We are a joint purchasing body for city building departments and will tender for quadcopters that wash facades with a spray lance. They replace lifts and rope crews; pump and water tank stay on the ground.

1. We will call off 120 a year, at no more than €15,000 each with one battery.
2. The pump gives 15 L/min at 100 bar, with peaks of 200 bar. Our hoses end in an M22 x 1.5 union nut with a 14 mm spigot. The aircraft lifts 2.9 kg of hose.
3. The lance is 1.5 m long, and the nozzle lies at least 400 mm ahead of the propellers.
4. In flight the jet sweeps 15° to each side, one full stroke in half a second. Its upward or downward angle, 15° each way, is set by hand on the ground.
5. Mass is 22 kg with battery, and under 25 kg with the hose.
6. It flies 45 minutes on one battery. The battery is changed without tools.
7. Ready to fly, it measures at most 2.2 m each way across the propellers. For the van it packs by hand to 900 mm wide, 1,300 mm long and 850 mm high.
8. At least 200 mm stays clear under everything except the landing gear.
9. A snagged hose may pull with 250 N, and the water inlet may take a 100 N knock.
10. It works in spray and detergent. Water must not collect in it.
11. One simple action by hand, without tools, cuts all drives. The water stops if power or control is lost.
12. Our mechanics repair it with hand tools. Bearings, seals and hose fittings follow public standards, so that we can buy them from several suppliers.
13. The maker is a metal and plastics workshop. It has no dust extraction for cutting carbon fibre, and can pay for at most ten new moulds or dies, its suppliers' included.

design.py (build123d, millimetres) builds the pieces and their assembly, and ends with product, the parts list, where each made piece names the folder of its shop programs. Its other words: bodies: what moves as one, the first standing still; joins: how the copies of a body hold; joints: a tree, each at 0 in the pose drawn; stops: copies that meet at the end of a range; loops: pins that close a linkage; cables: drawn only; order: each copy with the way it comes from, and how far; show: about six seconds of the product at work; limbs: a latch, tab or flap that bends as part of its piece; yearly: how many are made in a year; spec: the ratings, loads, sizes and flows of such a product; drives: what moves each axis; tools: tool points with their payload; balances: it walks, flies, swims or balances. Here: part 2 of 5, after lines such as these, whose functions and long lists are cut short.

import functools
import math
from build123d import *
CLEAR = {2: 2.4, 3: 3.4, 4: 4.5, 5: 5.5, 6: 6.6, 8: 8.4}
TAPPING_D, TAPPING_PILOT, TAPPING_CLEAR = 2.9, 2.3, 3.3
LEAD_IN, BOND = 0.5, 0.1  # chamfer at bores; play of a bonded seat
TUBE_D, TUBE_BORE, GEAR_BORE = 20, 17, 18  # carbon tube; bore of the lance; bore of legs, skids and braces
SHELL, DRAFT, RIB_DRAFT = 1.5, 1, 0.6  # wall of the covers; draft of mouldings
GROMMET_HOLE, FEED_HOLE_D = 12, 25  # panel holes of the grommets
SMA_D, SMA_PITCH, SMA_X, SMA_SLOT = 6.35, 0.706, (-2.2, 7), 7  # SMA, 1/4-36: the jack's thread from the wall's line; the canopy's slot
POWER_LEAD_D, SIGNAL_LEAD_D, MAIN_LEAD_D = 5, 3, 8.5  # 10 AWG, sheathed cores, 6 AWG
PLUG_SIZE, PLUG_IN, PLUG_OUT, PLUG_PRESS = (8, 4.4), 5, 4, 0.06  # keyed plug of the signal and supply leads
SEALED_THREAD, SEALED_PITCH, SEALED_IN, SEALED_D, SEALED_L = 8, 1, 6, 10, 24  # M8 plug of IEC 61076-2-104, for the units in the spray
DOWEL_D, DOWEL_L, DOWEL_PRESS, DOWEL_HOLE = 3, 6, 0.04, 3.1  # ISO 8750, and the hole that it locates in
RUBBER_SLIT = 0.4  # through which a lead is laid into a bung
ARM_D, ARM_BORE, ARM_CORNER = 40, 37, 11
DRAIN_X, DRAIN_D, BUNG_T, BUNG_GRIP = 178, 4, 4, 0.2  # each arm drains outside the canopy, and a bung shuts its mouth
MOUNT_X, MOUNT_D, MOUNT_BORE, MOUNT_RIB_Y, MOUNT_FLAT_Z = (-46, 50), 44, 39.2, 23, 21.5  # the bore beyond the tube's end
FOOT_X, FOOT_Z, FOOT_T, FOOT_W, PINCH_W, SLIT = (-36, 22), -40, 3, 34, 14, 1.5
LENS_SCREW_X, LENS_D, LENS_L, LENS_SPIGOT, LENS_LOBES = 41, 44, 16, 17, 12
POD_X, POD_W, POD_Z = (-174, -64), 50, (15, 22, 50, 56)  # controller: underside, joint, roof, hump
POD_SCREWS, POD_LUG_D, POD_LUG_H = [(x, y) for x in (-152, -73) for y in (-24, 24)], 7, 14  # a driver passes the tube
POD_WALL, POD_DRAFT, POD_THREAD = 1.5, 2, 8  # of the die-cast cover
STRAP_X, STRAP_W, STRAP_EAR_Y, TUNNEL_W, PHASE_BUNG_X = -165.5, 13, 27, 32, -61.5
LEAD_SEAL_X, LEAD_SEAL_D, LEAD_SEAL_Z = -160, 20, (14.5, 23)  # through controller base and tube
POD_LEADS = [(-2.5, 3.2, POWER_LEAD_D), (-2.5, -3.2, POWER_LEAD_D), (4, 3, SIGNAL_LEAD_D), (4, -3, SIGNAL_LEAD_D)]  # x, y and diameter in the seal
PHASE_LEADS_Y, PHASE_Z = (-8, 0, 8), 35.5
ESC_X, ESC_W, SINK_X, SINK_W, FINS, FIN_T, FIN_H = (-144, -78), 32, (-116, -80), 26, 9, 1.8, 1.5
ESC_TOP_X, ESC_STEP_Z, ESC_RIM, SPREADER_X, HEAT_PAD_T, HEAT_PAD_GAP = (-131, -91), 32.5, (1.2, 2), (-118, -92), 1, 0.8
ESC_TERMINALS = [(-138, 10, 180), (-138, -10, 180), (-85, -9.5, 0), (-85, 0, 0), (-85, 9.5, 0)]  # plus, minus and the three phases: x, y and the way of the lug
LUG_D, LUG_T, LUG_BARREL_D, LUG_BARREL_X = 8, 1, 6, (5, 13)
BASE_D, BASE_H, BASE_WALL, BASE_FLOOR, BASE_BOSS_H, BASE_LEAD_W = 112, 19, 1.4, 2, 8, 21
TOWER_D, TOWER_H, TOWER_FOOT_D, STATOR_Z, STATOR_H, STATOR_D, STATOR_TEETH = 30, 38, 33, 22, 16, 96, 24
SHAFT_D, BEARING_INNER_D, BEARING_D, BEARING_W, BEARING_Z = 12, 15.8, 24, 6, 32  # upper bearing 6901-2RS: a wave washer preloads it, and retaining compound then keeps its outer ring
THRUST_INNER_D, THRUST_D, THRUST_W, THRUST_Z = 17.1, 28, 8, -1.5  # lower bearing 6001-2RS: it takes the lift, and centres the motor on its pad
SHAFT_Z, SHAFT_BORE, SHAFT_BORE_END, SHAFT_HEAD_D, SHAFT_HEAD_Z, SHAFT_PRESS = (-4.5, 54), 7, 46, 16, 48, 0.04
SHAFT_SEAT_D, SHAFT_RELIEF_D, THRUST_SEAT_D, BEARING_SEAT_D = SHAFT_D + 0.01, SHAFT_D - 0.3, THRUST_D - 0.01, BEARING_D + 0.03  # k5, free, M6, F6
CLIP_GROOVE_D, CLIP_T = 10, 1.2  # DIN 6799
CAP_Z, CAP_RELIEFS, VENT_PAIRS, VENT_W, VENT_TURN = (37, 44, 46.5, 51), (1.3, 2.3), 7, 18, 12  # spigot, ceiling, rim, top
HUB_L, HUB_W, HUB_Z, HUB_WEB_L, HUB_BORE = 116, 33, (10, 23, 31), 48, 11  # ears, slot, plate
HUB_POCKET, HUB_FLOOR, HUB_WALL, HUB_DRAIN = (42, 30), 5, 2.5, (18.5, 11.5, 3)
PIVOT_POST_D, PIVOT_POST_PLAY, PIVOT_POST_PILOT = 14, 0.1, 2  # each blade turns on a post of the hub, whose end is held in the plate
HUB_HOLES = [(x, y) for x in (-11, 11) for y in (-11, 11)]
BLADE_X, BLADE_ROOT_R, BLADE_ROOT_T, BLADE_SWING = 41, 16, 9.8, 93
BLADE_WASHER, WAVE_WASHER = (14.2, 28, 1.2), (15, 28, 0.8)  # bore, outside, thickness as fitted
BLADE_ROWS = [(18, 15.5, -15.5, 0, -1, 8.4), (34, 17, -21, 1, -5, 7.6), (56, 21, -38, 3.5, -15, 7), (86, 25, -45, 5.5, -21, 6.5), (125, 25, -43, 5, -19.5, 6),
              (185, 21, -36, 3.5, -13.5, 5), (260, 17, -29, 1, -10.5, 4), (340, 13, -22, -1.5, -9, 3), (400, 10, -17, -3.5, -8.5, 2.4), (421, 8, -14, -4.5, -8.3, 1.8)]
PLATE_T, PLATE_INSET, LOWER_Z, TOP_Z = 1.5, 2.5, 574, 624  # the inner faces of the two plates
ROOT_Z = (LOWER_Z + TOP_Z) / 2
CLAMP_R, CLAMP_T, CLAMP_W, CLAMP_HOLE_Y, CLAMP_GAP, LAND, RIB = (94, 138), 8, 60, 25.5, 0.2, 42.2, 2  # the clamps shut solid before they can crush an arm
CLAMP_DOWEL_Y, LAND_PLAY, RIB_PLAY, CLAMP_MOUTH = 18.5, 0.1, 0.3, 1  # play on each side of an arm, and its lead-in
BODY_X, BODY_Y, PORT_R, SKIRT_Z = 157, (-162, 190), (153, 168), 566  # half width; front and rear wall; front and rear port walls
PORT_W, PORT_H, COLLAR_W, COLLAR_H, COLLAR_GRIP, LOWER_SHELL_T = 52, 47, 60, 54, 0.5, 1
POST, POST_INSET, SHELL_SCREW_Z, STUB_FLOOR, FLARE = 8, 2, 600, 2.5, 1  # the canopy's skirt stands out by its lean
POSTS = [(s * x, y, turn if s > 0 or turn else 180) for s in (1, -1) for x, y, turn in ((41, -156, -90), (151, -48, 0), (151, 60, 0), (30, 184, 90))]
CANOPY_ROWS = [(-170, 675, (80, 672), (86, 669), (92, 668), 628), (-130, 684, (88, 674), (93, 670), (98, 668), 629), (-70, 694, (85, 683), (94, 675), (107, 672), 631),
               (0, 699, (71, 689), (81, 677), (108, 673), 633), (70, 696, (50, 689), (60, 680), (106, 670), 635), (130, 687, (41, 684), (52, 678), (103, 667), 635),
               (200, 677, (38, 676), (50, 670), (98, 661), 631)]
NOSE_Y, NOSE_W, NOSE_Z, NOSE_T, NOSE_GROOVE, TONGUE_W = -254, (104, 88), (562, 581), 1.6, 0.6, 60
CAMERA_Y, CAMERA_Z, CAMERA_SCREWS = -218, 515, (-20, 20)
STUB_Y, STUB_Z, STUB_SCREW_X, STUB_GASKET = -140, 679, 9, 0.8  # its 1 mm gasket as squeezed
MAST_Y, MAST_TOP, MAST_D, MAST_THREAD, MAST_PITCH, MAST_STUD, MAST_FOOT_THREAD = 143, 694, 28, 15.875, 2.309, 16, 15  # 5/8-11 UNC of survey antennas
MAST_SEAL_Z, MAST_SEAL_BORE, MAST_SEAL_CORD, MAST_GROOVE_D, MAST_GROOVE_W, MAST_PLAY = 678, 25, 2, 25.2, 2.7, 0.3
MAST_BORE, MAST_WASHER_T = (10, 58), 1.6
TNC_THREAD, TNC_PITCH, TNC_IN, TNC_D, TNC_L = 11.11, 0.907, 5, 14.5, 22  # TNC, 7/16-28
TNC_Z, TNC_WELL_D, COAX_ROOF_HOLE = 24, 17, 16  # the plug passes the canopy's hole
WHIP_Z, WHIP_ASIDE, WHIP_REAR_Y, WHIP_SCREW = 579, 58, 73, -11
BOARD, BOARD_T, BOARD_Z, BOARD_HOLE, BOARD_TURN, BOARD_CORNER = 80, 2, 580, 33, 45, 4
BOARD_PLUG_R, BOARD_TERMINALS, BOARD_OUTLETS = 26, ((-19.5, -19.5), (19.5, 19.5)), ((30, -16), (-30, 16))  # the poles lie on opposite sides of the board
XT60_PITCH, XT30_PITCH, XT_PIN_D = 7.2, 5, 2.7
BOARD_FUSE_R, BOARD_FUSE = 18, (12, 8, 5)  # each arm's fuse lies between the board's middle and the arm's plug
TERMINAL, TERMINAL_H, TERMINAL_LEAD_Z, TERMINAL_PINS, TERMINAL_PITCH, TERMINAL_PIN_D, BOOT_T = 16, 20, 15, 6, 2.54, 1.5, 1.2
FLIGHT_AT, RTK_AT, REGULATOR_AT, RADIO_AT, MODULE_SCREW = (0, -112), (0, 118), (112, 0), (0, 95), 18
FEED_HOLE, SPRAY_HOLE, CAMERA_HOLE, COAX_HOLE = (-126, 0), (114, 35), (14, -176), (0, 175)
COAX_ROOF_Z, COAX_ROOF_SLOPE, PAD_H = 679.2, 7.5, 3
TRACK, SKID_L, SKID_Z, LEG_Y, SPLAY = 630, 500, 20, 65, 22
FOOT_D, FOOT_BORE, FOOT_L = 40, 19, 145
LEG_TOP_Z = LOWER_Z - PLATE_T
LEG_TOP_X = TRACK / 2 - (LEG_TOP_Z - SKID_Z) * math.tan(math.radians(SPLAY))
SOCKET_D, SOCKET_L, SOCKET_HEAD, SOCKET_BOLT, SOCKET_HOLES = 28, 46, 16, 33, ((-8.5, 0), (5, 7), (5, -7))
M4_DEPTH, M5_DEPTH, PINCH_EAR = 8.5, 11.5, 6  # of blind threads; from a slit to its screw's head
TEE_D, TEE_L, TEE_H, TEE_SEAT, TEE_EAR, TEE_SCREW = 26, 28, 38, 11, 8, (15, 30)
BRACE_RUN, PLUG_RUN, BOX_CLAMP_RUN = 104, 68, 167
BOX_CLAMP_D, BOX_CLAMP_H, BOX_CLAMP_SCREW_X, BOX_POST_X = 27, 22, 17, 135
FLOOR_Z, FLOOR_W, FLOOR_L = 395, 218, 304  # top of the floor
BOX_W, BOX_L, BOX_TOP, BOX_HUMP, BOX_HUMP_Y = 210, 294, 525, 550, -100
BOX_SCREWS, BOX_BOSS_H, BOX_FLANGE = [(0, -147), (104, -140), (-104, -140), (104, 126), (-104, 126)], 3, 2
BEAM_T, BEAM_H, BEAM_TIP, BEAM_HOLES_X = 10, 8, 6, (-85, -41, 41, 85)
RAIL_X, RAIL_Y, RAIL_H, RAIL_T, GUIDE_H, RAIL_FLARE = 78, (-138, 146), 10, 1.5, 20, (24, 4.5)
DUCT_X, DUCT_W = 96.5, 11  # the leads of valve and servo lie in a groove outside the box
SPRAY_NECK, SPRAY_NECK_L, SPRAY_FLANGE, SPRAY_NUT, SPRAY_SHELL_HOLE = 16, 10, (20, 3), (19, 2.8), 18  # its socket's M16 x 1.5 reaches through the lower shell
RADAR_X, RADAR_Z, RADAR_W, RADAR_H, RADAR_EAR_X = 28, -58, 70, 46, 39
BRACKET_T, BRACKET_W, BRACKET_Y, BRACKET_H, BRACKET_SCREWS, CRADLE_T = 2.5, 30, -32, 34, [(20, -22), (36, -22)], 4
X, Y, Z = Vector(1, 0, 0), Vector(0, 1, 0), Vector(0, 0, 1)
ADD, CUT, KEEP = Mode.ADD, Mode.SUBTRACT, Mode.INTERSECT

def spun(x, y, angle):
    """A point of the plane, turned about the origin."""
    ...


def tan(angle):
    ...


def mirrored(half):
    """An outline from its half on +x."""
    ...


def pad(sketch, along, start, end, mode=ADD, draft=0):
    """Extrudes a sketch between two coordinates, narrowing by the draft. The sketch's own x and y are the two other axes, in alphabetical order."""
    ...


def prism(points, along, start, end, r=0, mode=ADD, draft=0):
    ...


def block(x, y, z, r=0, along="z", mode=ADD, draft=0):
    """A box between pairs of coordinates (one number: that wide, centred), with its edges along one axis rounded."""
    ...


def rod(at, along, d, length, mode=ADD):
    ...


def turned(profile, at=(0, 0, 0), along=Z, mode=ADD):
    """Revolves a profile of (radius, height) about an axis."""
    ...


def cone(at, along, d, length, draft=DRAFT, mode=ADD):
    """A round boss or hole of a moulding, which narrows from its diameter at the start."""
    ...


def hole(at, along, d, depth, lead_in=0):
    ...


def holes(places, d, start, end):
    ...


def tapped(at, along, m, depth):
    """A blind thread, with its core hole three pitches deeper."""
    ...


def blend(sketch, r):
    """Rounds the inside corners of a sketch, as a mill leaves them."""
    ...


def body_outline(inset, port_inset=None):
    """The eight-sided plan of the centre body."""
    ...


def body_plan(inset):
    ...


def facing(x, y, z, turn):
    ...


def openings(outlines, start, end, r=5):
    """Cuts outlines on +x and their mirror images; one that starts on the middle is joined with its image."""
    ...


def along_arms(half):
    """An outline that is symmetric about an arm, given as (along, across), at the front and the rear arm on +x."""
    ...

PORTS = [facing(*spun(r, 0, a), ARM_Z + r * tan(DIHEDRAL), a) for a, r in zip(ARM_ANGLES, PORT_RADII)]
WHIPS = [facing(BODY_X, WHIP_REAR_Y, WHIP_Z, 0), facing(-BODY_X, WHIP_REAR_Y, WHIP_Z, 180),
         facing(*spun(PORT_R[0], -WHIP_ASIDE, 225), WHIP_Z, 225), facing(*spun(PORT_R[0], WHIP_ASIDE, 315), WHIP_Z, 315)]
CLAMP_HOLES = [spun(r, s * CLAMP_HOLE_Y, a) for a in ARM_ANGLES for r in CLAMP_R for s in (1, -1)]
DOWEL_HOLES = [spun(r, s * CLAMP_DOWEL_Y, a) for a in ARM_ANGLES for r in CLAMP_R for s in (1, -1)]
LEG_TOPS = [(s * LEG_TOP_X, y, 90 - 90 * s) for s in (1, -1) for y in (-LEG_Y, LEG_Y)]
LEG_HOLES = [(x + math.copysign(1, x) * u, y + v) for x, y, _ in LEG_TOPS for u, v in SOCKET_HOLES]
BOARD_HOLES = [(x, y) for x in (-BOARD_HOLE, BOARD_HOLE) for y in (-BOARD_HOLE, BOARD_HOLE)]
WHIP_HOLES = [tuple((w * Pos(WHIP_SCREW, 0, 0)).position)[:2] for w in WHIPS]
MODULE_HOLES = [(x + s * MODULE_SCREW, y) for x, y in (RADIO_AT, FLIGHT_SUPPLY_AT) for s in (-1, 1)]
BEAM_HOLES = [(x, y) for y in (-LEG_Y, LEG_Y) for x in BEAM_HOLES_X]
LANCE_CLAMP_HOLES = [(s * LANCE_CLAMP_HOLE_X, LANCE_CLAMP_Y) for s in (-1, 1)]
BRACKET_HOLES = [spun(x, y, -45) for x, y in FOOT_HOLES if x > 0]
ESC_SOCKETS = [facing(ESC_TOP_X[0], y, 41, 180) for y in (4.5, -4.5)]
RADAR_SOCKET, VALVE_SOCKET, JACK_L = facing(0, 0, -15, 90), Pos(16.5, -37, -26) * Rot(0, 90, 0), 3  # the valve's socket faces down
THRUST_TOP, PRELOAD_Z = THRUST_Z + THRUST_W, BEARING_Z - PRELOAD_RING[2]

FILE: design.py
SHAFT_PROFILE = [(SHAFT_D / 2 - LEAD_IN, SHAFT_Z[0]), (SHAFT_SEAT_D / 2, SHAFT_Z[0] + LEAD_IN), (SHAFT_SEAT_D / 2, TOWER_H), ((SHAFT_D + SHAFT_PRESS) / 2, TOWER_H + 1),
                 ((SHAFT_D + SHAFT_PRESS) / 2, SHAFT_HEAD_Z), (SHAFT_HEAD_D / 2 - 0.02, SHAFT_HEAD_Z), (SHAFT_HEAD_D / 2 - 0.02, SHAFT_Z[1] - LEAD_IN), (SHAFT_HEAD_D / 2 - LEAD_IN, SHAFT_Z[1])]
SHAFT_RELIEF = [(SHAFT_SEAT_D / 2, THRUST_TOP + 1), (SHAFT_RELIEF_D / 2, THRUST_TOP + 2), (SHAFT_RELIEF_D / 2, BEARING_Z - 2), (SHAFT_SEAT_D / 2, BEARING_Z - 1)]
CLIP_GROOVE_W = CLIP_T + 0.1
CLIP_GROOVE = (THRUST_Z - CLIP_GROOVE_W, THRUST_Z)


def make_motor_shaft():
    with BuildPart() as shaft:
        turned([(0, SHAFT_Z[0]), *SHAFT_PROFILE[:2], *SHAFT_RELIEF, *SHAFT_PROFILE[2:], (0, SHAFT_Z[1])])
        turned([(CLIP_GROOVE_D / 2, CLIP_GROOVE[0]), (SHAFT_D, CLIP_GROOVE[0]), (SHAFT_D, CLIP_GROOVE[1]), (CLIP_GROOVE_D / 2, CLIP_GROOVE[1])], mode=CUT)
        hole((0, 0, SHAFT_Z[0]), Z, SHAFT_BORE, SHAFT_BORE_END - SHAFT_Z[0])  # blind, so that no water gets in from above
    return shaft.part


def make_shaft_clip():
    with BuildPart() as clip:
        rod((0, 0, 0), Z, 20, CLIP_T)
        hole((0, 0, 0), Z, CLIP_GROOVE_D, CLIP_T)
        block((0, 12), 8.6, (0, CLIP_T), mode=CUT)
    return clip.part


def hub_outline():
    with BuildSketch() as outline:
        SlotOverall(HUB_L, HUB_W)
    return outline.sketch


def make_hub():
    ears, slot, _ = HUB_Z
    outline, post, top = hub_outline(), (PIVOT_POST_D - PIVOT_POST_PLAY) / 2, slot + PIVOT_POST_PILOT
    with BuildPart() as hub:
        pad(outline, "z", 0, ears)
        block(HUB_WEB_L, HUB_W, (ears, slot))
        with BuildSketch() as pockets:  # under the ears
            SlotOverall(HUB_L - 2 * HUB_WALL, HUB_W - 2 * HUB_WALL)
            Rectangle(HUB_WEB_L, HUB_W, mode=CUT)
            fillet(pockets.vertices().filter_by_position(Axis.X, -HUB_WEB_L / 2, HUB_WEB_L / 2), 3.2)
            with Locations((-BLADE_X, 0), (BLADE_X, 0)):
                Circle(PIVOT_POST_D / 2, mode=CUT)
        pad(pockets.sketch, "z", 0, ears - 3, CUT)
        block(*HUB_POCKET, (HUB_FLOOR, slot), r=4.2, mode=CUT)
        hole((0, 0, 0), Z, SHAFT_HEAD_D, SHAFT_Z[1] - CAP_Z[3] + 0.5, LEAD_IN)
        hole((0, 0, 0), Z, HUB_BORE, HUB_FLOOR)
        holes(HUB_HOLES, CLEAR[4], 0, HUB_FLOOR)
        holes([(i * HUB_DRAIN[0], k * HUB_DRAIN[1]) for i in (-1, 1) for k in (-1, 1)], HUB_DRAIN[2], 0, HUB_FLOOR)
        for s in (-1, 1):
            turned([(0, ears), (post, ears), (post, top - 0.3), (post - 0.3, top), (0, top)], (s * BLADE_X, 0, 0))
            hole((s * BLADE_X, 0, 0), Z, 8, top)
    return hub.part


def make_hub_plate():
    """The blade bolts draw it solid on the hub's posts and web."""
    outline, thick = hub_outline(), HUB_Z[2] - HUB_Z[1]
    with BuildPart() as plate:
        pad(outline, "z", 0, thick)
        chamfer(plate.edges().group_by(Axis.Z)[-1], LEAD_IN)
        block(2 * BLADE_X - WAVE_WASHER[1], HUB_W - 2 * HUB_WALL, (0, thick - HUB_WALL), r=5.2, mode=CUT)
        hole((0, 0, 0), Z, HUB_BORE, thick)
        for s in (-1, 1):
            hole((s * BLADE_X, 0, 0), Z, PIVOT_POST_D, PIVOT_POST_PILOT)
            hole((s * BLADE_X, 0, 0), Z, CLEAR[8], thick)
    return plate.part


def make_blade(turn):
    """A blade that turns anticlockwise (1) or clockwise (-1)."""
    with BuildPart() as blade:
        for x, lead, trail, high, low, thick in BLADE_ROWS:
            nose, tail = Vector(turn * lead, high), Vector(turn * trail, low)
            at = [(0.06, 0.3), (0.28, 0.5), (0.6, 0.4), (1, 0.07)]
            camber = 0.35 if x > BLADE_ROWS[0][0] else 0
            upper, lower = ([nose + (tail - nose) * f + Vector(0, thick * (s * h + camber * 4 * f * (1 - f))) for f, h in at] for s in (1, -1))
            with BuildSketch(Plane.YZ.offset(x)):
                with BuildLine():
                    Spline(nose, *upper)
                    Line(upper[-1], lower[-1])
                    Spline(*reversed(lower), nose)
                make_face()
        loft()
        rod((0, 0, -BLADE_ROOT_T / 2), Z, 2 * BLADE_ROOT_R, BLADE_ROOT_T)
        prism([(0, -BLADE_ROOT_R), (22, -BLADE_ROOT_R), (30, -9), (30, 9), (22, BLADE_ROOT_R), (0, BLADE_ROOT_R)], "z", -BLADE_ROOT_T / 2, BLADE_ROOT_T / 2)
        hole((0, 0, -BLADE_ROOT_T / 2), Z, PIVOT_POST_D + 0.1, BLADE_ROOT_T)
    return blade.part


def make_controller_base():
    under, joint, _, _ = POD_Z
    inner, outer = POD_X
    with BuildPart() as base:
        block(POD_X, POD_W, (under, joint), r=3, draft=-DRAFT)
        block((outer - 5, outer + 9), TUNNEL_W, (under, joint), draft=-DRAFT)
        for s in (-1, 1):
            block((STRAP_X - STRAP_W / 2, STRAP_X + STRAP_W / 2), (s * 15, s * (STRAP_EAR_Y + 3.5)), (under - 6, joint), r=3, draft=-DRAFT)
        hole((inner - 1, 0, 0), X, ARM_D, outer - inner + 12)
        cone((LEAD_SEAL_X, 0, under), Z, LEAD_SEAL_D, joint - under, DRAFT, CUT)
        for s in (-1, 1):  # cored from below
            block((STRAP_X + STRAP_W / 2 + 1, outer - 1.6), (s * 12, s * (POD_W / 2 - 1.4)), (under - 1, joint - 3), r=1.5, mode=CUT, draft=DRAFT)
            block((STRAP_X - 4.5, STRAP_X + 4.5), (s * 12, s * (STRAP_EAR_Y - 3.2)), (under - 6, joint - 2.5), r=1, mode=CUT, draft=DRAFT)
            cone((STRAP_X, s * STRAP_EAR_Y, under - 6), Z, TAPPING_PILOT + 0.1, 11, RIB_DRAFT, CUT)
        for x, y in POD_SCREWS:  # ears, with the skirt cut back for the heads
            cone((x, y, joint), -Z, POD_LUG_D, 3)
            cone((x, y, joint - 3), -Z, POD_LUG_D + 0.6, joint - under, -DRAFT, CUT)
        holes(POD_SCREWS, CLEAR[3], under, joint)
        for grown, mode, draft in ((0.2 + ESC_RIM[0], ADD, 3 * DRAFT), (0.2, CUT, -3 * DRAFT)):  # a rim locates the controller
            block((ESC_X[0] - grown, ESC_X[1] + grown), ESC_W + 2 * grown, (joint, joint + ESC_RIM[1]), r=2 + grown, mode=mode, draft=draft)
    return base.part


def controller_body(wall):
    """The controller's cover as a solid, or the room in it."""
    _, joint, roof, hump = POD_Z
    inner, outer = POD_X
    half, foot = POD_W / 2 - wall, joint - wall
    with BuildPart() as body:
        block((inner + wall, outer - wall), 2 * half, (foot, roof), r=3.5 - wall, draft=POD_DRAFT)
        prism(mirrored([(half + 1, foot), (half + 1, roof - 8 - wall * 0.4), (half - 7 + wall * 0.6, roof - wall)]), "x", inner, outer, mode=KEEP)
        for z, start, end, width in ((roof - 2 - wall, inner + 1.5 + wall, inner + 54.5 - wall, 34), (hump - wall, inner + 11 + wall / 2, inner + 48 - wall / 2, 32)):
            with BuildSketch(Plane.XY.offset(z)):
                with Locations(((start + end) / 2, 0)):
                    Rectangle(end - start, width - 2 * wall)
        loft(ruled=True)
        block((outer - 6, outer + 14 + wall), TUNNEL_W - 2 * wall, (foot, roof - 4 - wall), draft=POD_DRAFT)  # over the phase leads
    return body.part


def controller_casting():
    _, joint, roof, hump = POD_Z
    inner, pitch = POD_X[0], (SINK_X[1] - SINK_X[0]) / FINS
    outside, room, within = (controller_body(wall) for wall in (0, POD_WALL, POD_WALL / 2))
    with BuildPart() as bosses:
        for x, y in POD_SCREWS:
            cone((x, y, joint), Z, POD_LUG_D - 0.6, roof - joint, -DRAFT)
        add(within, mode=KEEP)
    with BuildPart() as cover:
        add(outside)
        for x, y in POD_SCREWS:
            cone((x, y, joint), Z, POD_LUG_D, POD_LUG_H, POD_DRAFT)
        for k in range(FINS):
            x = SINK_X[0] + (k + 0.5) * pitch
            block((x - FIN_T / 2, x + FIN_T / 2), SINK_W, (roof, roof + FIN_H), draft=3 * POD_DRAFT)
        for k in range(-2, 3):  # ribs on the hump's slope
            prism([(inner + 2.5, roof - 1), (inner + 9, hump - 0.5), (inner + 12, hump - 0.5), (inner + 12, roof - 1)], "y", 5.5 * k - 1.2, 5.5 * k + 1.2)
        add(room, mode=CUT)
        add(bosses.part)
        for x, y in POD_SCREWS:  # cored for the drill
            cone((x, y, joint), Z, 2.3, POD_THREAD - 2, POD_DRAFT, CUT)
        cone((0, 0, joint), Z, BASE_D + 0.6, hump, -POD_DRAFT, CUT)
    return cover.part


def make_controller_cover():
    """It goes on last, over a bead of non-setting sealant, and is the controller's heat sink: its 135 cm2 in the downwash shed 21 W at a rise of 20 K."""
    casting = controller_casting()
    with BuildPart() as cover:
        add(casting)
        for x, y in POD_SCREWS:
            tapped((x, y, POD_Z[1]), Z, 3, POD_THREAD)
    return cover.part


def make_phase_bung():
    """It stands on the controller's base and shuts the cover's tunnel. The phase leads are laid in from above"""
    _, joint, roof, _ = POD_Z
    half, top = TUNNEL_W / 2 - POD_WALL, roof - 4 - POD_WALL
    with BuildPart() as bung:
        prism(mirrored([(half, joint), (half - (top - joint) * tan(POD_DRAFT), top)]), "z", 0, BUNG_T)
        holes([(y, PHASE_Z) for y in PHASE_LEADS_Y], POWER_LEAD_D, 0, BUNG_T)
        for y in PHASE_LEADS_Y:
            block((y - RUBBER_SLIT / 2, y + RUBBER_SLIT / 2), (PHASE_Z, roof), (0, BUNG_T), mode=CUT)
    return bung.part


def make_lead_seal():
    """Slit to each hole. It seals the way into the arm, and keeps the leads off the tube's edge"""
    with BuildPart() as seal:
        rod((0, 0, LEAD_SEAL_Z[0]), Z, LEAD_SEAL_D + 2 * BUNG_GRIP, LEAD_SEAL_Z[1] - LEAD_SEAL_Z[0])
        chamfer(seal.edges().sort_by(Axis.Z)[0], 0.8)
        for x, y, d in POD_LEADS:
            holes([(x, y)], d, *LEAD_SEAL_Z)
            block((x - RUBBER_SLIT / 4, x + RUBBER_SLIT / 4), (y, math.copysign(LEAD_SEAL_D, y)), LEAD_SEAL_Z, mode=CUT)
    return seal.part


STRAP_SEAT_Z = POD_Z[0] - 10


def make_controller_strap():
    with BuildPart() as strap:
        rod((-STRAP_W / 2, 0, 0), X, ARM_D + 6, STRAP_W)
        block(STRAP_W, 2 * STRAP_EAR_Y + 7, (STRAP_SEAT_Z, STRAP_SEAT_Z + 3), r=3)
        block(STRAP_W, 2 * ARM_D, (STRAP_SEAT_Z + 3, ARM_D), mode=CUT)
        hole((-STRAP_W / 2, 0, 0), X, ARM_D, STRAP_W)
        block(STRAP_W, ARM_D, (0, ARM_D), mode=CUT)
        for s in (-1, 1):
            hole((0, s * STRAP_EAR_Y, 0), Z, TAPPING_CLEAR, ARM_D)
    return strap.part


SPREADER_Z, ESC_THREAD = POD_Z[2] - POD_WALL - HEAT_PAD_GAP, 7


def make_controller():
    """Its screw terminals and sockets lie open from above while the cover is off"""
    (_, joint, roof, _), plug = POD_Z, make_lead_plug(0)
    with BuildPart() as controller:
        block(ESC_X, ESC_W, (joint, ESC_STEP_Z), r=2)
        block(ESC_TOP_X, ESC_W, (joint, roof - 5))
        block(SPREADER_X, SINK_W, (joint, SPREADER_Z))
        holes(ESC_TERMINALS, 4, ESC_STEP_Z - ESC_THREAD, ESC_STEP_Z)
        add([socket * plug for socket in ESC_SOCKETS], mode=CUT)
    return controller.part


def make_heat_pad():
    """Between the controller's heat spreader and the cover"""
    with BuildPart() as heat_pad:
        block(SPREADER_X, SINK_W, (0, HEAT_PAD_T))
    return heat_pad.part


def make_lead_lug():
    """From its terminal's face"""
    start, end = LUG_BARREL_X
    with BuildPart() as lug:
        rod((0, 0, 0), Z, LUG_D, LUG_T)
        block((0, start + 1), LUG_BARREL_D - 2, (0, LUG_T))
        rod((start, 0, LUG_BARREL_D / 2 + 0.1), X, LUG_BARREL_D, end - start)
        hole((0, 0, 0), Z, 4.3, LUG_T)
    return lug.part


def lens_moulding():
    spigot, lean = MOUNT_BORE / 2 - 0.1, LENS_SPIGOT * tan(DRAFT)
    with BuildPart() as lens:
        turned([(spigot - 2 + lean / 2, -LENS_SPIGOT), (spigot - lean - LEAD_IN, -LENS_SPIGOT), (spigot - lean, -LENS_SPIGOT + LEAD_IN), (spigot, 0), (LENS_D / 2, 0), (LENS_D / 2, 2),
                (LENS_D / 2 - lean, LENS_L - 4), (LENS_D / 2 - 4, LENS_L), (9, LENS_L), (6, LENS_L - 2), (0, LENS_L - 1), (0, LENS_L - 4), (spigot - 5, LENS_L - 3),
                (spigot - 3.4 + lean / 2, LENS_L - 5), (spigot - 3, 0), (spigot - 2.1, 0)], along=X)
        for k in range(LENS_LOBES):
            cone((2, *spun(LENS_D / 2 + 0.8, 0, 360 * k / LENS_LOBES)), X, 5.4, LENS_L, -2 * DRAFT, CUT)
            cone((LENS_L - 1, *spun(13.5, 0, 360 * (k + 0.5) / LENS_LOBES)), X, 3.4, 1, -35, CUT)
        prism([(-LENS_SPIGOT, -5.5), (-4, -5), (-4, 5), (-LENS_SPIGOT, 5.5)], "z", -LENS_D, 0, mode=CUT)  # for the radar's lead
    return lens.part


def make_lamp_lens():
    moulding = lens_moulding()
    with BuildPart() as lens:
        add(moulding)
        hole((LENS_SCREW_X - MOUNT_X[1], LENS_D / 2, 0), -Y, CLEAR[3], LENS_D)
    return lens.part


def make_lamp():
    with BuildPart() as lamp:
        rod((0, 0, 0), -X, MOUNT_BORE - 5, 1.6)
        for a in range(0, 360, 120):
            rod((0, *spun(7, 0, a)), X, 6, 2.5)
    return lamp.part

def make_radar_bracket():
    left, right = RADAR_X - BRACKET_W / 2, RADAR_X + BRACKET_W / 2
    with BuildPart() as bracket:
        with BuildSketch() as section:
            Polygon((BRACKET_Y, -BRACKET_H), (BRACKET_Y + BRACKET_T, -BRACKET_H), (BRACKET_Y + BRACKET_T, -BRACKET_T), (BRACKET_PLATE_Y, -BRACKET_T), (BRACKET_PLATE_Y, 0), (BRACKET_Y, 0), align=None)
            fillet(section.vertices().sort_by_distance((BRACKET_Y + BRACKET_T, -BRACKET_T))[0], BRACKET_T)
            fillet(section.vertices().sort_by_distance((BRACKET_Y, 0))[0], 2 * BRACKET_T)
        pad(section.sketch, "x", left, right)
        prism(BRACKET_PLATE, "z", -BRACKET_T, 0)
        for x, y in BRACKET_HOLES:
            hole((x, y, 0), -Z, CLEAR[3], BRACKET_T)
        for x, z in BRACKET_SCREWS:
            hole((x, BRACKET_Y, z), Y, CLEAR[3], BRACKET_T)
    return bracket.part


BRACKET_PLATE_Y = BRACKET_Y + 7.5
BRACKET_PLATE = [(RADAR_X + BRACKET_W / 2, BRACKET_PLATE_Y), (RADAR_X + BRACKET_W / 2, -16), (22, 4), (15, 4), (-3, -14), (-3, BRACKET_PLATE_Y)]


def make_radar_cradle():
    with BuildPart() as cradle:
        block((RADAR_X - 14, RADAR_X + 14), (BRACKET_Y - 14, BRACKET_Y), (-BRACKET_H, -11), r=3, along="x")
        rod((RADAR_X - 15.5, BRACKET_Y - 11, -19), X, 12, 31)
        block((RADAR_X - 14, RADAR_X + 14), (BRACKET_Y - CRADLE_T, BRACKET_Y), (RADAR_Z, -20))
        block((RADAR_X - RADAR_EAR_X, RADAR_X + RADAR_EAR_X), (BRACKET_Y - CRADLE_T, BRACKET_Y), (RADAR_Z - 8, RADAR_Z + 8))
        for s in (-1, 1):
            rod((RADAR_X + s * RADAR_EAR_X, BRACKET_Y - CRADLE_T, RADAR_Z), Y, 16, 9)
            hole((RADAR_X + s * RADAR_EAR_X, BRACKET_Y - CRADLE_T, RADAR_Z), Y, TAPPING_PILOT, 9)
            block((RADAR_X + s * 4, RADAR_X + s * 5), (BRACKET_Y - 20, BRACKET_Y - 11), (-27, -10), mode=CUT)
        for x, z in BRACKET_SCREWS:
            hole((x, BRACKET_Y, z), -Y, TAPPING_PILOT, 10)
    return cradle.part


def make_radar():
    with BuildPart() as radar:
        block(RADAR_W, (-16, 0), RADAR_H - 1, r=6, along="y")
        fillet(radar.edges().group_by(Axis.Y)[0], 2)
        for s in (-1, 1):
            rod((s * RADAR_EAR_X, 0, 0), -Y, 18, 3)
            hole((s * RADAR_EAR_X, 0, 0), -Y, CLEAR[3], 3)
        hole(RADAR_SOCKET.position, -Y, SEALED_THREAD, SEALED_IN)
    return radar.part


# ================================================================ centre frame and shells (their z is the aircraft's)
LOWER_OPENINGS = [*along_arms([(46, 24), (66, 36), (84, 18)]), [(26, -102), (48, -102), (70, -126), (50, -146), (26, -146)], [(26, 104), (50, 104), (78, 132), (38, 174), (26, 174)],
                  [(0, 146), (18, 146), (18, 174)], [(104, -27), (143, -27), (143, -40), (120, -62), (104, -46)]]
TOP_OPENINGS = [[(0, -64), (54, -64), (64, -54), (64, 54), (54, 64)], *along_arms([(103, 19), (129, 19)]), [(24, 104), (50, 104), (78, 132), (36, 175), (24, 175)],
                [(0, -175), (33, -175), (33, -148), (46, -146), (68, -124), (48, -104)], [(104, -48), (120, -64), (143, -40), (170, -40), (170, 52), (143, 52), (126, 70), (104, 48)]]


def make_lower_plate():
    with BuildPart() as plate:
        with BuildSketch() as outline:
            Polygon(*body_outline(PLATE_INSET, 6), align=None)
            Polygon(*mirrored([(TONGUE_W / 2, NOSE_Y + 8), (TONGUE_W / 2, 0)]), align=None)
            fillet(outline.vertices(), 6)
            Circle(BOARD_HOLE + 5, mode=CUT)
        pad(outline.sketch, "z", -PLATE_T, 0)
        openings(LOWER_OPENINGS, -PLATE_T, 0)
        holes(CLAMP_HOLES + LEG_HOLES, CLEAR[4], -PLATE_T, 0)
        holes(POSTS + WHIP_HOLES + [spun(*p, BOARD_TURN) for p in BOARD_HOLES] + [(0, CAMERA_Y + y) for y in CAMERA_SCREWS], CLEAR[3], -PLATE_T, 0)
        holes(DOWEL_HOLES, DOWEL_HOLE, -PLATE_T, 0)
        holes([CAMERA_HOLE], GROMMET_HOLE, -PLATE_T, 0)
        holes([SPRAY_HOLE], SPRAY_NECK + 0.3, -PLATE_T, 0)
        holes([FEED_HOLE], FEED_HOLE_D, -PLATE_T, 0)
    return plate.part


def make_top_plate():
    """A ring 40 mm wide takes the arms' thrust, and its middle gives reach to the plugs."""
    with BuildPart() as plate:
        prism(body_outline(PLATE_INSET, 6), "z", 0, PLATE_T, r=6)
        openings(TOP_OPENINGS, 0, PLATE_T)
        holes(CLAMP_HOLES, CLEAR[4], 0, PLATE_T)
        holes(POSTS + MODULE_HOLES, CLEAR[3], 0, PLATE_T)
        holes([(0, MAST_Y)], CLEAR[6], 0, PLATE_T)
        holes([COAX_HOLE], GROMMET_HOLE, 0, PLATE_T)
    return plate.part


CLAMP_H = ROOT_Z - LOWER_Z - CLAMP_GAP / 2


def root_clamp(bolt):
    """Half of a root clamp, on its plate at z = 0."""
    half = LAND / 2 + LAND_PLAY
    with BuildPart() as clamp:
        block(CLAMP_T, CLAMP_W, (0, CLAMP_H))
        block(CLAMP_T, 2 * half, (ROOT_Z - LOWER_Z - LAND / 2, LAND + 10), r=ARM_CORNER + (LAND - ARM_D) / 2, along="x", mode=CUT)
        prism(mirrored([(half, CLAMP_H - 2 * CLAMP_MOUTH), (half + CLAMP_MOUTH / 2, CLAMP_H)]), "x", -CLAMP_T / 2, CLAMP_T / 2, mode=CUT)
        holes([(0, -CLAMP_HOLE_Y), (0, CLAMP_HOLE_Y)], bolt, 0, CLAMP_H)
    return clamp.part


def make_root_saddle():
    """Two dowels locate it on the lower plate."""
    clamp = root_clamp(4)
    with BuildPart() as saddle:
        add(clamp)
        holes([(0, -CLAMP_DOWEL_Y), (0, CLAMP_DOWEL_Y)], DOWEL_D, 0, DOWEL_L - PLATE_T)
    return saddle.part


def make_root_cap():
    return root_clamp(CLEAR[4])


POST_L, POST_THREAD = TOP_Z - LOWER_Z, 10


def make_shell_post():
    with BuildPart() as post:
        block(POST, POST, (0, POST_L))
        tapped((0, 0, 0), Z, 3, POST_THREAD)
        tapped((0, 0, POST_L), -Z, 3, POST_THREAD)
        hole((POST / 2, 0, SHELL_SCREW_Z - LOWER_Z), -X, 3, POST)
    return post.part


@functools.cache
def canopy_body(wall):
    """The canopy as a solid, or the room in it."""
    plan, eaves = body_plan(wall - FLARE - wall * tan(DRAFT)), BODY_X + 8
    with BuildPart() as canopy:
        for y, crest, edge, foot, ridge, low in CANOPY_ROWS:
            side = [(x - wall * lean, z - wall * 1.1) for (x, z), lean in ((edge, 0.3), (foot, 0.3), (ridge, 0.3), ((eaves, low), 0))] + [(eaves, SKIRT_Z - 10)]
            other = [(-x, z) for x, z in reversed(side)]
            with BuildSketch(Plane.XZ.offset(-y)):
                with BuildLine():
                    ThreePointArc(other[-1], (0, crest - wall * 1.1), side[0])
                    Polyline(*side, *other)
                make_face()
        loft()
        pad(plan, "z", SKIRT_Z - wall, 720, KEEP, DRAFT)
    return canopy.part


def canopy_notches():
    """The arms' ports, the slots of the antenna jacks, and the ways out for the nose and the camera's leads, all open below."""
    front = [(facing(0, BODY_Y[0], LOWER_Z, -90), TONGUE_W + 3.4, 0.2, 0.2), (facing(CAMERA_HOLE[0], BODY_Y[0], LOWER_Z, -90), 3 * SIGNAL_LEAD_D + 1.4, 4.4, 1.6)]
    with BuildPart() as notches:
        for place, width, top, r in [*((port, PORT_W, PORT_H / 2, 10) for port in PORTS), *((whip, SMA_SLOT, SMA_SLOT / 2, 3.3) for whip in WHIPS), *front]:
            bottom = SKIRT_Z - 1 - place.position.Z
            with BuildSketch(Plane(place * Plane.YZ.location)) as notch:
                Polygon(*mirrored([(width / 2 + (top - bottom) * tan(DRAFT), bottom), (width / 2, top)]), align=None)
                fillet(notch.vertices().group_by(Axis.Y)[-1], r)
            extrude(amount=5, both=True)
    return notches.part


def canopy_moulding():
    outside, room, notches = canopy_body(0), canopy_body(SHELL), canopy_notches()
    floor, within = STUB_Z - STUB_FLOOR, canopy_body(SHELL / 2)
    with BuildPart() as well:
        cone((0, STUB_Y, floor), Z, 39, 12, -3 * DRAFT)
        cone((0, MAST_Y, MAST_SEAL_Z - 3.5), Z, MAST_D + 4, 12, -DRAFT)  # the seat of the mast's O-ring
        for x, y, turn in POSTS:  # pads that bear on the posts
            with BuildSketch(Plane(facing(x, y, SHELL_SCREW_Z, turn) * Plane.XZ.location)):
                Polygon((POST / 2, -4), (POST / 2 + POST_INSET, -4), (POST / 2 + POST_INSET, 100), (POST / 2 - 74 * tan(RIB_DRAFT), 100), (POST / 2, 26), align=None)
            extrude(amount=4, both=True)
        add(within, mode=KEEP)
    with BuildPart() as canopy:
        add(outside)
        add(room, mode=CUT)
        add(well.part)
        cone((0, STUB_Y, STUB_Z), Z, 35, 20, -3 * DRAFT, CUT)
        holes([(0, STUB_Y)], 8, floor, STUB_Z)
        holes([(s * STUB_SCREW_X, STUB_Y) for s in (-1, 1)], CLEAR[3], floor, STUB_Z)
        hole((0, MAST_Y, MAST_SEAL_Z - 3.5), Z, MAST_D + MAST_PLAY, 20, LEAD_IN)
        holes([COAX_HOLE], COAX_ROOF_HOLE, TOP_Z, MAST_TOP)
        add(notches, mode=CUT)
    return canopy.part


CANOPY_HOLES = [((facing(x, y, SHELL_SCREW_Z, turn) * Pos(POST / 2 + 4, 0, 0)).position, Vector(*spun(-1, 0, turn))) for x, y, turn in POSTS]  # outside the wall; the way in


def make_canopy():
    moulding = canopy_moulding()
    with BuildPart() as canopy:
        add(moulding)
        for place, inward in CANOPY_HOLES:
            hole(place, inward, CLEAR[3], 6)
    return canopy.part


def make_lower_shell():
    plan, room = body_plan(SHELL + 0.3 - FLARE), body_plan(PLATE_INSET + 0.5)
    floor = SKIRT_Z + LOWER_SHELL_T
    with BuildPart() as shell:
        pad(plan, "z", SKIRT_Z, LEG_TOP_Z, draft=DRAFT)
        pad(room, "z", floor, LEG_TOP_Z, CUT)
        for x in (-60, 60):  # ribs keep it flat
            block((x - 0.5, x + 0.5), (-140, 160), (floor, floor + 2.5))
        for y in (-100, 14, 110):
            block(210, (y - 0.5, y + 0.5), (floor, floor + 2.5))
        for x, y, _ in POSTS:
            cone((x, y, floor), Z, 7.5, LEG_TOP_Z - floor)
        for place, width, under in [*((port, PORT_W, PORT_H / 2) for port in PORTS), *((whip, SMA_SLOT, SMA_SLOT / 2) for whip in WHIPS)]:  # tabs that close the canopy's notches
            with BuildSketch(Plane(place * Pos(-SHELL / 2 + FLARE - 0.3, 0, SKIRT_Z - place.position.Z))):
                Rectangle(SHELL + 0.6, width)
            extrude(amount=place.position.Z - under - SKIRT_Z, taper=DRAFT)
        holes(POSTS, CLEAR[3], SKIRT_Z, LEG_TOP_Z)
        holes([(x + math.copysign(1, x), y) for x, y, _ in LEG_TOPS], SOCKET_D + 6, SKIRT_Z, LEG_TOP_Z)
        holes([SPRAY_HOLE], SPRAY_SHELL_HOLE, SKIRT_Z, LEG_TOP_Z)
        holes([FEED_HOLE], 32, SKIRT_Z, LEG_TOP_Z)
    return shell.part


def make_nose():
    rear, (bottom, top) = BODY_Y[0] - FLARE - 0.2, NOSE_Z
    with BuildPart() as nose:
        for wall, mode in ((0, ADD), (NOSE_T, CUT)):
            with BuildSketch() as plan:
                Polygon(*mirrored([(NOSE_W[1] / 2 - wall, NOSE_Y + wall), (NOSE_W[0] / 2 - wall, rear + wall)]), align=None)
                fillet(plan.vertices().group_by(Axis.Y)[0], 12 - wall)
            pad(plan.sketch, "z", bottom, top - wall, mode)
            if not wall:
                fillet([e for e in nose.edges().group_by(Axis.Z)[-1] if e.center().Y < rear - 1], 2.4)
        for s in (-1, 1):
            for k in range(4):
                block((s * 14, s * 36), (rear - 24 - 14 * k, rear - 20 - 14 * k), (top - NOSE_GROOVE, top), r=1.5, mode=CUT)
        for y in CAMERA_SCREWS:
            rod((0, CAMERA_Y + y, LOWER_Z), Z, 11, top - LOWER_Z - 1)
            hole((0, CAMERA_Y + y, top), -Z, 6.4, 2)
            hole((0, CAMERA_Y + y, top), -Z, CLEAR[3], top - LOWER_Z)
        block(1, (NOSE_Y + 4, rear), (top - NOSE_GROOVE, top), mode=CUT)  # seam along the crest
    return nose.part


MAST_L = MAST_TOP - TOP_Z - PLATE_T
MAST_GROOVE = tuple(MAST_SEAL_Z - TOP_Z - PLATE_T + s * MAST_GROOVE_W / 2 for s in (-1, 1))
MAST_PROFILE = [(MAST_D / 2, 0), (MAST_D / 2, 4), (8, 16), (8, MAST_L - 32), (MAST_D / 2, MAST_L - 20), (MAST_D / 2, MAST_L - LEAD_IN), (MAST_D / 2 - LEAD_IN, MAST_L),
                (6.3, MAST_L), (6.3, MAST_L + 4), (MAST_THREAD / 2, MAST_L + 4), (MAST_THREAD / 2, MAST_L + MAST_STUD - 1.5), (MAST_THREAD / 2 - 1.5, MAST_L + MAST_STUD)]


def make_antenna_mast():
    with BuildPart() as mast:
        turned([(0, 0), *MAST_PROFILE, (0, MAST_L + MAST_STUD)])
        turned([(MAST_GROOVE_D / 2, MAST_GROOVE[0]), (MAST_D, MAST_GROOVE[0]), (MAST_D, MAST_GROOVE[1]), (MAST_GROOVE_D / 2, MAST_GROOVE[1])], mode=CUT)
        tapped((0, 0, 0), Z, 6, MAST_FOOT_THREAD)
        hole((0, 0, MAST_L + MAST_STUD), -Z, *MAST_BORE)
    return mast.part


def make_mushroom_antenna():
    with BuildPart() as antenna:
        with BuildSketch(Plane.XZ):
            with BuildLine():
                Polyline((0, MAST_STUD + 2), (MAST_THREAD / 2, MAST_STUD + 2), (MAST_THREAD / 2, 0), (16, 0), (22, 2), (37, 18))
                ThreePointArc((37, 18), (58, 23), (73, 32))
                Polyline((73, 32), (76, 33), (76, 37), (73, 38), (72, 43))
                ThreePointArc((72, 43), (38, 62), (0, 68))
                Line((0, 68), (0, MAST_STUD + 2))
            make_face()
        revolve(axis=Axis.Z)
        hole((0, COAX_HOLE[1] - MAST_Y, 0), Z, TNC_WELL_D, TNC_Z)  # its TNC jack lies in a well
        rod((0, COAX_HOLE[1] - MAST_Y, TNC_Z), -Z, TNC_THREAD, TNC_IN)
    return antenna.part


def make_coax_plug():
    """From the foot of its jack"""
    with BuildPart() as plug:
        turned([(TNC_THREAD / 2, 0.5), (TNC_D / 2, 0.5), (TNC_D / 2, 12), (4, 13), (3, TNC_L), (0, TNC_L), (0, TNC_IN), (TNC_THREAD / 2, TNC_IN)])
    return plug.part


def make_stub_antenna():
    with BuildPart() as antenna:
        turned([(0, 0), (14, 0), (14, 14), (13, 16), (13, 52.5), (11.5, 54), (0, 54)])
        holes([(s * STUB_SCREW_X, 0) for s in (-1, 1)], 3, 0, 7)
    return antenna.part


WHIP_NUT_X = (FLARE + 0.2, SMA_X[1])


def make_whip_antenna():
    with BuildPart() as antenna:
        turned([(0, WHIP_NUT_X[0]), (5, WHIP_NUT_X[0]), (5, 20), (4, 21), (4, 32), (0, 32)], along=X)
        hole((0, 0, 0), X, SMA_D, WHIP_NUT_X[1])
        turned([(0, -7), (5, -7), (6, -6), (6, 22), (5.5, 24), (4.6, 96), (3.4, 98), (3, 133), (2, 135), (0, 135)], (32, 0, 0), -Z)
    return antenna.part


def make_antenna_socket():
    """Its thread stands out through a slot of the canopy."""
    with BuildPart() as socket:
        block((-15, SMA_X[0]), 9, (LOWER_Z - WHIP_Z, 5))
        rod((SMA_X[0], 0, 0), X, SMA_D, SMA_X[1] - SMA_X[0])
        hole((WHIP_SCREW, 0, LOWER_Z - WHIP_Z), Z, 3, 4)
    return socket.part


def make_camera_mount():
    """From the tilt axis."""
    with BuildPart() as mount:
        block(16, 52, (41, LEG_TOP_Z - CAMERA_Z), r=4)
        block(66, 56, (39, 42), r=8)
        for x in (-26, 26):
            for y in (-20, 20):
                turned([(0, 27), (3.5, 27), (3.5, 29), (6.5, 32), (6.5, 35), (3.5, 38), (3.5, 40), (0, 40)], (x, y, 0))
        block(66, 66, (25, 28), r=14)
        block(76, 14, (25, 28), r=5)
        block(50, 26, (21, 25), r=4)
        for s in (-1, 1):
            block((s * 15, s * 27), 20, (-12, 24), r=8, along="x")
        hole((-21, 0, 0), X, 8.1, 42)
        holes([(0, y) for y in CAMERA_SCREWS], 3, LEG_TOP_Z - CAMERA_Z - 10, LEG_TOP_Z - CAMERA_Z)
    return mount.part


def make_camera_head():
    with BuildPart() as head:
        block(29.6, 32, 32, r=12, along="x")
        rod((-20, 0, 0), X, 8, 40)
        turned([(0, 0), (9, 0), (9, 19), (7, 19), (6, 18), (0, 18.5)], along=-Y)
    return head.part


def make_camera_dome():
    with BuildPart() as dome:
        rod((0, 0, -25), Z, 64, 50)
        fillet(dome.edges().sort_by(Axis.Z)[0], 14)
        offset(amount=-1, openings=dome.faces().sort_by(Axis.Z)[-1])
    return dome.part


TERMINAL_GRID = [((i - (TERMINAL_PINS - 1) / 2) * TERMINAL_PITCH, (k - (TERMINAL_PINS - 1) / 2) * TERMINAL_PITCH) for i in range(TERMINAL_PINS) for k in range(TERMINAL_PINS)]


def make_power_board():
    with BuildPart() as board:
        block(BOARD, BOARD, (0, BOARD_T), r=BOARD_CORNER)
        holes(BOARD_HOLES, 3.2, 0, BOARD_T)
        holes([spun(BOARD_PLUG_R + 2, s * XT60_PITCH / 2, 90 * k) for k in range(4) for s in (-1, 1)], XT_PIN_D, 0, BOARD_T)
        holes([(x, y + s * XT30_PITCH / 2) for x, y in BOARD_OUTLETS for s in (-1, 1)], XT_PIN_D, 0, BOARD_T)
        holes([(x + u, y + v) for x, y in BOARD_TERMINALS for u, v in TERMINAL_GRID], TERMINAL_PIN_D, 0, BOARD_T)
    return board.part


def make_arm_plug():
    with BuildPart() as plug:
        prism([(-7.8, 0), (7.8, 0), (7.8, 5.5), (5, 8.2), (-7.8, 8.2)], "x", 0, 26)
    return plug.part


def make_arm_fuse():
    length, width, height = BOARD_FUSE
    with BuildPart() as fuse:
        block(length, width, (0, height), r=1)
    return fuse.part


def make_battery_terminal():
    """With its bolt and the lead's lug"""
    with BuildPart() as terminal:
        block(TERMINAL, TERMINAL, (0, TERMINAL_H), r=1)
    return terminal.part


def make_terminal_boot():
    spout = Vector(*spun(-1, 0, -BOARD_TURN))
    with BuildPart() as boot:
        block(TERMINAL + 2 * BOOT_T, TERMINAL + 2 * BOOT_T, (0.5, TERMINAL_H + BOOT_T), r=1 + BOOT_T)
        rod((0, 0, TERMINAL_LEAD_Z), spout, MAIN_LEAD_D + 2 * BOOT_T, 26)
        block(TERMINAL - BUNG_GRIP, TERMINAL - BUNG_GRIP, (0, TERMINAL_H), r=1, mode=CUT)
        hole((0, 0, TERMINAL_LEAD_Z), spout, MAIN_LEAD_D, 26)
    return boot.part


def make_regulator_plug():
    with BuildPart() as plug:
        block(5.2, 10.2, (0, 14), r=1.5)
    return plug.part


@functools.cache
def make_lead_plug(press=PLUG_PRESS):
    """From the mouth of its socket."""
    with BuildPart() as plug:
        block((-PLUG_IN, PLUG_OUT), *(size + press for size in PLUG_SIZE))
        block((-PLUG_IN, PLUG_OUT), 2, (0, PLUG_SIZE[1] / 2 + 0.8))
    return plug.part


def make_sealed_plug():
    """From the mouth of its socket."""
    half = SEALED_D / 2
    with BuildPart() as plug:
        turned([(0, -SEALED_IN), (SEALED_THREAD / 2, -SEALED_IN), (SEALED_THREAD / 2, 0), (half, 0), (half, 8), (half - 1, 8), (half - 1, 9), (half - 0.5, 9), (half - 0.5, SEALED_L - 7),
                (2.5, SEALED_L), (0, SEALED_L)], along=X)
    return plug.part


def make_module(size, sockets, jacks=(), fins=0, screwed=False):
    (length, width, height), plug = size, make_lead_plug(0)
    with BuildPart() as module:
        block(length, width, (0, height), r=4)
        for k in range(fins):
            y = (k - (fins - 1) / 2) * 5
            block(length, (y - 1.3, y + 1.3), (height - 4, height), mode=CUT)
        add([socket * plug for socket in sockets], mode=CUT)
        for jack in jacks:  # for coax
            rod(jack.position, Plane(jack).x_dir, 5, JACK_L)
        if screwed:
            holes([(-MODULE_SCREW, 0), (MODULE_SCREW, 0)], 3, 0, 7)
    return module.part


def make_damping_pad():
    with BuildPart() as foam:
        block(40, 40, (0, PAD_H), r=4)
    return foam.part


# ================================================================ landing gear
def make_tube(length, bore, side_holes=(), outside=TUBE_D):
    with BuildPart() as tube:
        rod((0, 0, 0), Z, outside, length)
        hole((0, 0, 0), Z, bore, length)
        for z, way, d in side_holes:
            hole((0, 0, z), way, d, TUBE_D)
    return tube.part


PLUMB = Vector(*spun(0, 1, -SPLAY)[:1], 0, spun(0, 1, -SPLAY)[1])  # upright, seen from a leg


def on_leg(x, z):
    """A level and an upright distance, seen from a leg."""
    return spun(x, z, -SPLAY)


def make_leg_socket():
    with BuildPart() as socket:
        rod((0, 0, -SOCKET_L), Z, SOCKET_D, SOCKET_L + 10)
        chamfer(socket.edges().sort_by(Axis.Z)[0], 1)
        split(bisect_by=Plane((0, 0, 0), z_dir=PLUMB), keep=Keep.BOTTOM)
        hole((0, 0, -SOCKET_L), Z, TUBE_D + BOND, SOCKET_L - SOCKET_HEAD, LEAD_IN)
        hole((0, -SOCKET_D / 2, -SOCKET_BOLT), Y, CLEAR[3], SOCKET_D)
        for x, y in SOCKET_HOLES:
            u, w = on_leg(x, 0)
            tapped((u, y, w), -PLUMB, 4, M4_DEPTH)
    return socket.part


def tee_cores(reach=0):
    """The room for the through tube, and that for the branch tube with the slit. They reach so far beyond the tee."""
    with BuildPart() as through:
        rod((0, -TEE_L / 2 - reach, 0), Y, TUBE_D, TEE_L + 2 * reach)
    with BuildPart() as branch:
        rod((0, 0, TEE_SEAT), Z, TUBE_D, TEE_H - TEE_SEAT + reach)
        turned([(0, TEE_H - LEAD_IN), (TUBE_D / 2, TEE_H - LEAD_IN), (TUBE_D / 2 + LEAD_IN, TEE_H), (TUBE_D / 2 + LEAD_IN, TEE_H + reach + 0.1), (0, TEE_H + reach + 0.1)])
        prism(mirrored([(SLIT / 2, TUBE_D / 2 - 1), (SLIT / 2 + (TEE_H + reach) * tan(RIB_DRAFT), TEE_H + reach)]), "y", -TEE_L, TEE_L)
    return through.part, branch.part


def make_tee():
    """The through tube lies along y, the branch along z. One slit closes on both."""
    (ear_y, ear_z), cores = TEE_SCREW, tee_cores()
    with BuildPart() as tee:
        rod((0, -TEE_L / 2, 0), Y, TEE_D, TEE_L)
        rod((0, 0, 0), Z, TEE_D - 0.4, TEE_H)
        with BuildSketch(Plane.YZ):
            with Locations((0, ear_z)):
                SlotCenterToCenter(2 * ear_y, 7.4)
        extrude(amount=TEE_EAR, both=True, taper=DRAFT)
        add(cores, mode=CUT)
        for s in (-1, 1):
            hole((0, s * ear_y, ear_z), X, TAPPING_CLEAR, TEE_EAR)
            hole((0, s * ear_y, ear_z), -X, TAPPING_PILOT, TEE_EAR)
    return tee.part


def make_foot_sleeve():
    with BuildPart() as sleeve:
        rod((0, 0, 0), Z, FOOT_D, FOOT_L)
        hole((0, 0, 0), Z, FOOT_BORE, FOOT_L)
    return sleeve.part


BEAM_SEAT_Z = FLOOR_Z + BEAM_TIP
CLAMP_AT_X = LEG_TOP_X + BOX_CLAMP_RUN * math.sin(math.radians(SPLAY))
CLAMP_AT_Z = LEG_TOP_Z - BOX_CLAMP_RUN * math.cos(math.radians(SPLAY))
BOX_POST_AT = on_leg(BOX_POST_X - CLAMP_AT_X, BEAM_SEAT_Z - CLAMP_AT_Z)


def make_box_clamp():
    x, z = BOX_POST_X - CLAMP_AT_X, BEAM_SEAT_Z - CLAMP_AT_Z
    with BuildPart() as clamp:
        with BuildSketch() as section:
            Circle(BOX_CLAMP_D / 2)
            Polygon((-34, -8), (0, -8), (0, -PINCH_EAR), (22, -PINCH_EAR), (22, PINCH_EAR), (0, PINCH_EAR), (0, 8), (-34, 8), align=None)
            blend(section, 3.2)
        pad(section.sketch, "z", -BOX_CLAMP_H / 2, BOX_CLAMP_H / 2)
        prism([on_leg(x - 8, z), on_leg(x + 60, z), on_leg(x + 60, z + 60), on_leg(x - 8, z + 60)], "y", -20, 20, mode=KEEP)
        hole((0, 0, BOX_CLAMP_H / 2), -Z, TUBE_D, BOX_CLAMP_H, LEAD_IN)
        block((5, 25), SLIT, BOX_CLAMP_H, mode=CUT)
        hole((BOX_CLAMP_SCREW_X, 0, 0), -Y, CLEAR[4], 10)
        hole((BOX_CLAMP_SCREW_X, 0, 0), Y, 4, 10)
        tapped((BOX_POST_AT[0], 0, BOX_POST_AT[1]), PLUMB, 5, M5_DEPTH)
    return clamp.part


PLUG_X, PLUG_W, PLUG_WALL, PLUG_SCREWS_Z, PINCH_REACH = 22.5, 24, 5, (4, 14), 17


def make_plug_holder():
    with BuildPart() as holder:
        rod((0, 0, -7), Z, TEE_D, 14)
        block(10, (0, PINCH_REACH + 4), 14)
        block((0, PLUG_X + 6), (-PLUG_W / 2 - PLUG_WALL, -PLUG_W / 2), 14)
        block((PLUG_X - 6, PLUG_X + 6), (-PLUG_W / 2 - PLUG_WALL, -PLUG_W / 2), (0, 19))
        block((0, 10), (-PLUG_W / 2 - PLUG_WALL, 0), 14)
        hole((0, 0, 7), -Z, TUBE_D, 14, LEAD_IN)
        block(SLIT, (0, PINCH_REACH + 4), 14, mode=CUT)
        hole((-5, PINCH_REACH, 0), X, CLEAR[3], 10)
        for z in PLUG_SCREWS_Z:
            hole((PLUG_X, -PLUG_W / 2, z), -Y, CLEAR[3], PLUG_WALL)
    return holder.part


def make_battery_plug():
    with BuildPart() as plug:
        block((PLUG_X - 7.5, PLUG_X + 7.5), PLUG_W, (-18, 22), r=3)
        for z in (-12, -8, -4):
            block((PLUG_X + 6.7, PLUG_X + 8), PLUG_W, (z - 1, z), mode=CUT)
        for z in PLUG_SCREWS_Z:
            hole((PLUG_X, -PLUG_W / 2, z), Y, 3, 7)
    return plug.part


# ================================================================ battery box and valve (the z of cover, rails, door and trim is the aircraft's)
FLOOR_OPENINGS = [[(32, y0), (RAIL_X - 4, y0), (RAIL_X - 4, y1), (32, y1)] for y0, y1 in ((-136, -LEG_Y - 11), (-LEG_Y + 11, LEG_Y - 11), (LEG_Y + 11, 136))]
DUCT_Y = (SPRAY_HOLE[1] - DUCT_W / 2, SPRAY_HOLE[1] + DUCT_W / 2)
GRIP_X, GRIP_Z = (DUCT_X, FLOOR_W / 2 - SHELL), FLOOR_Z + BOX_FLANGE - BUNG_T


def duct(wall, start, end, mode, draft=0):
    """The groove for the leads in the box's side, grown by a wall."""
    block((DUCT_X - wall, FLOOR_W / 2 + 10), (DUCT_Y[0] - wall, DUCT_Y[1] + wall), (start, end), r=1 + wall, mode=mode, draft=draft)


def make_box_floor():
    with BuildPart() as floor:
        block(FLOOR_W, FLOOR_L, (-PLATE_T, 0), r=10)
        openings(FLOOR_OPENINGS, -PLATE_T, 0)  # they drain the box and cool the battery
        holes(BEAM_HOLES + LANCE_CLAMP_HOLES, CLEAR[4], -PLATE_T, 0)
        holes(BOX_SCREWS, CLEAR[3], -PLATE_T, 0)
        duct(SHELL + 0.3, -PLATE_T, 0, CUT)
    return floor.part

BEAM_OUTLINE = mirrored([(BOX_POST_X + 8, 0), (BOX_POST_X + 8, BEAM_TIP), (BOX_POST_X - 10, BEAM_TIP), (BOX_W / 2 + 10, BEAM_H + 1), (BOX_W / 2 + 5, 14), (BOX_W / 2 + 0.5, 14),
                         (BOX_W / 2 + 0.5, BEAM_H)])


def make_box_beam():
    with BuildPart() as beam:
        prism(BEAM_OUTLINE, "y", -BEAM_T / 2, BEAM_T / 2)
        holes([(x, 0) for x in BEAM_HOLES_X], 4, 0, BEAM_H)
        holes([(-BOX_POST_X, 0), (BOX_POST_X, 0)], CLEAR[5], 0, BEAM_H)
    return beam.part


def box_section(wall):
    half = BOX_W / 2 - wall
    return mirrored([(half + 1, FLOOR_Z - wall), (half + 1, BOX_TOP - wall / 2), (half - 11, BOX_HUMP - wall)])


@functools.cache
def box_body(wall):
    """The box's cover as a solid, or the room in it."""
    front, rear, half, foot = -BOX_L / 2 + wall, BOX_L / 2 + wall, BOX_W / 2 - wall, FLOOR_Z - wall
    with BuildPart() as box:
        block(2 * half, (front, rear + 20), (foot, BOX_HUMP), r=10 - wall, draft=DRAFT)
        prism(box_section(wall), "y", front, rear, mode=KEEP)
        prism([(front - 1, foot), (rear, foot), (rear, BOX_HUMP), (BOX_HUMP_Y + 8 + wall, BOX_HUMP), (BOX_HUMP_Y + wall, BOX_TOP - wall),
               (front + 11 - wall / 2, BOX_TOP - wall), (front - 1, BOX_TOP - 10 - wall / 2)], "x", -half - 1, half + 1, mode=KEEP)
        for s in (-1, 1):  # waist for the legs
            for z, depth, reach in ((BOX_TOP - 31, 0, 20), (BOX_HUMP + 1, 23, 24)):
                with BuildSketch(Plane.XY.offset(z)):
                    with Locations((s * (half + 5 - depth / 2), 0)):
                        Rectangle(10 + depth, 2 * (LEG_Y + reach + wall))
            loft(ruled=True, mode=CUT)
        for x, y in BOX_SCREWS:  # channels for the driver
            if x:
                block((x - math.copysign(6 + wall, x), x + math.copysign(20, x)), (y - (6 + wall if y > 0 else 20), y + 6 + wall), (foot, BOX_HUMP), r=2.5 + wall, mode=CUT, draft=-DRAFT)
            else:
                prism(mirrored([(14 + wall, y - 1), (9 + wall, y + 5 + wall)]), "z", foot, BOX_HUMP, mode=CUT, draft=-DRAFT)
        duct(wall, foot, BOX_HUMP, CUT, -DRAFT)
    return box.part
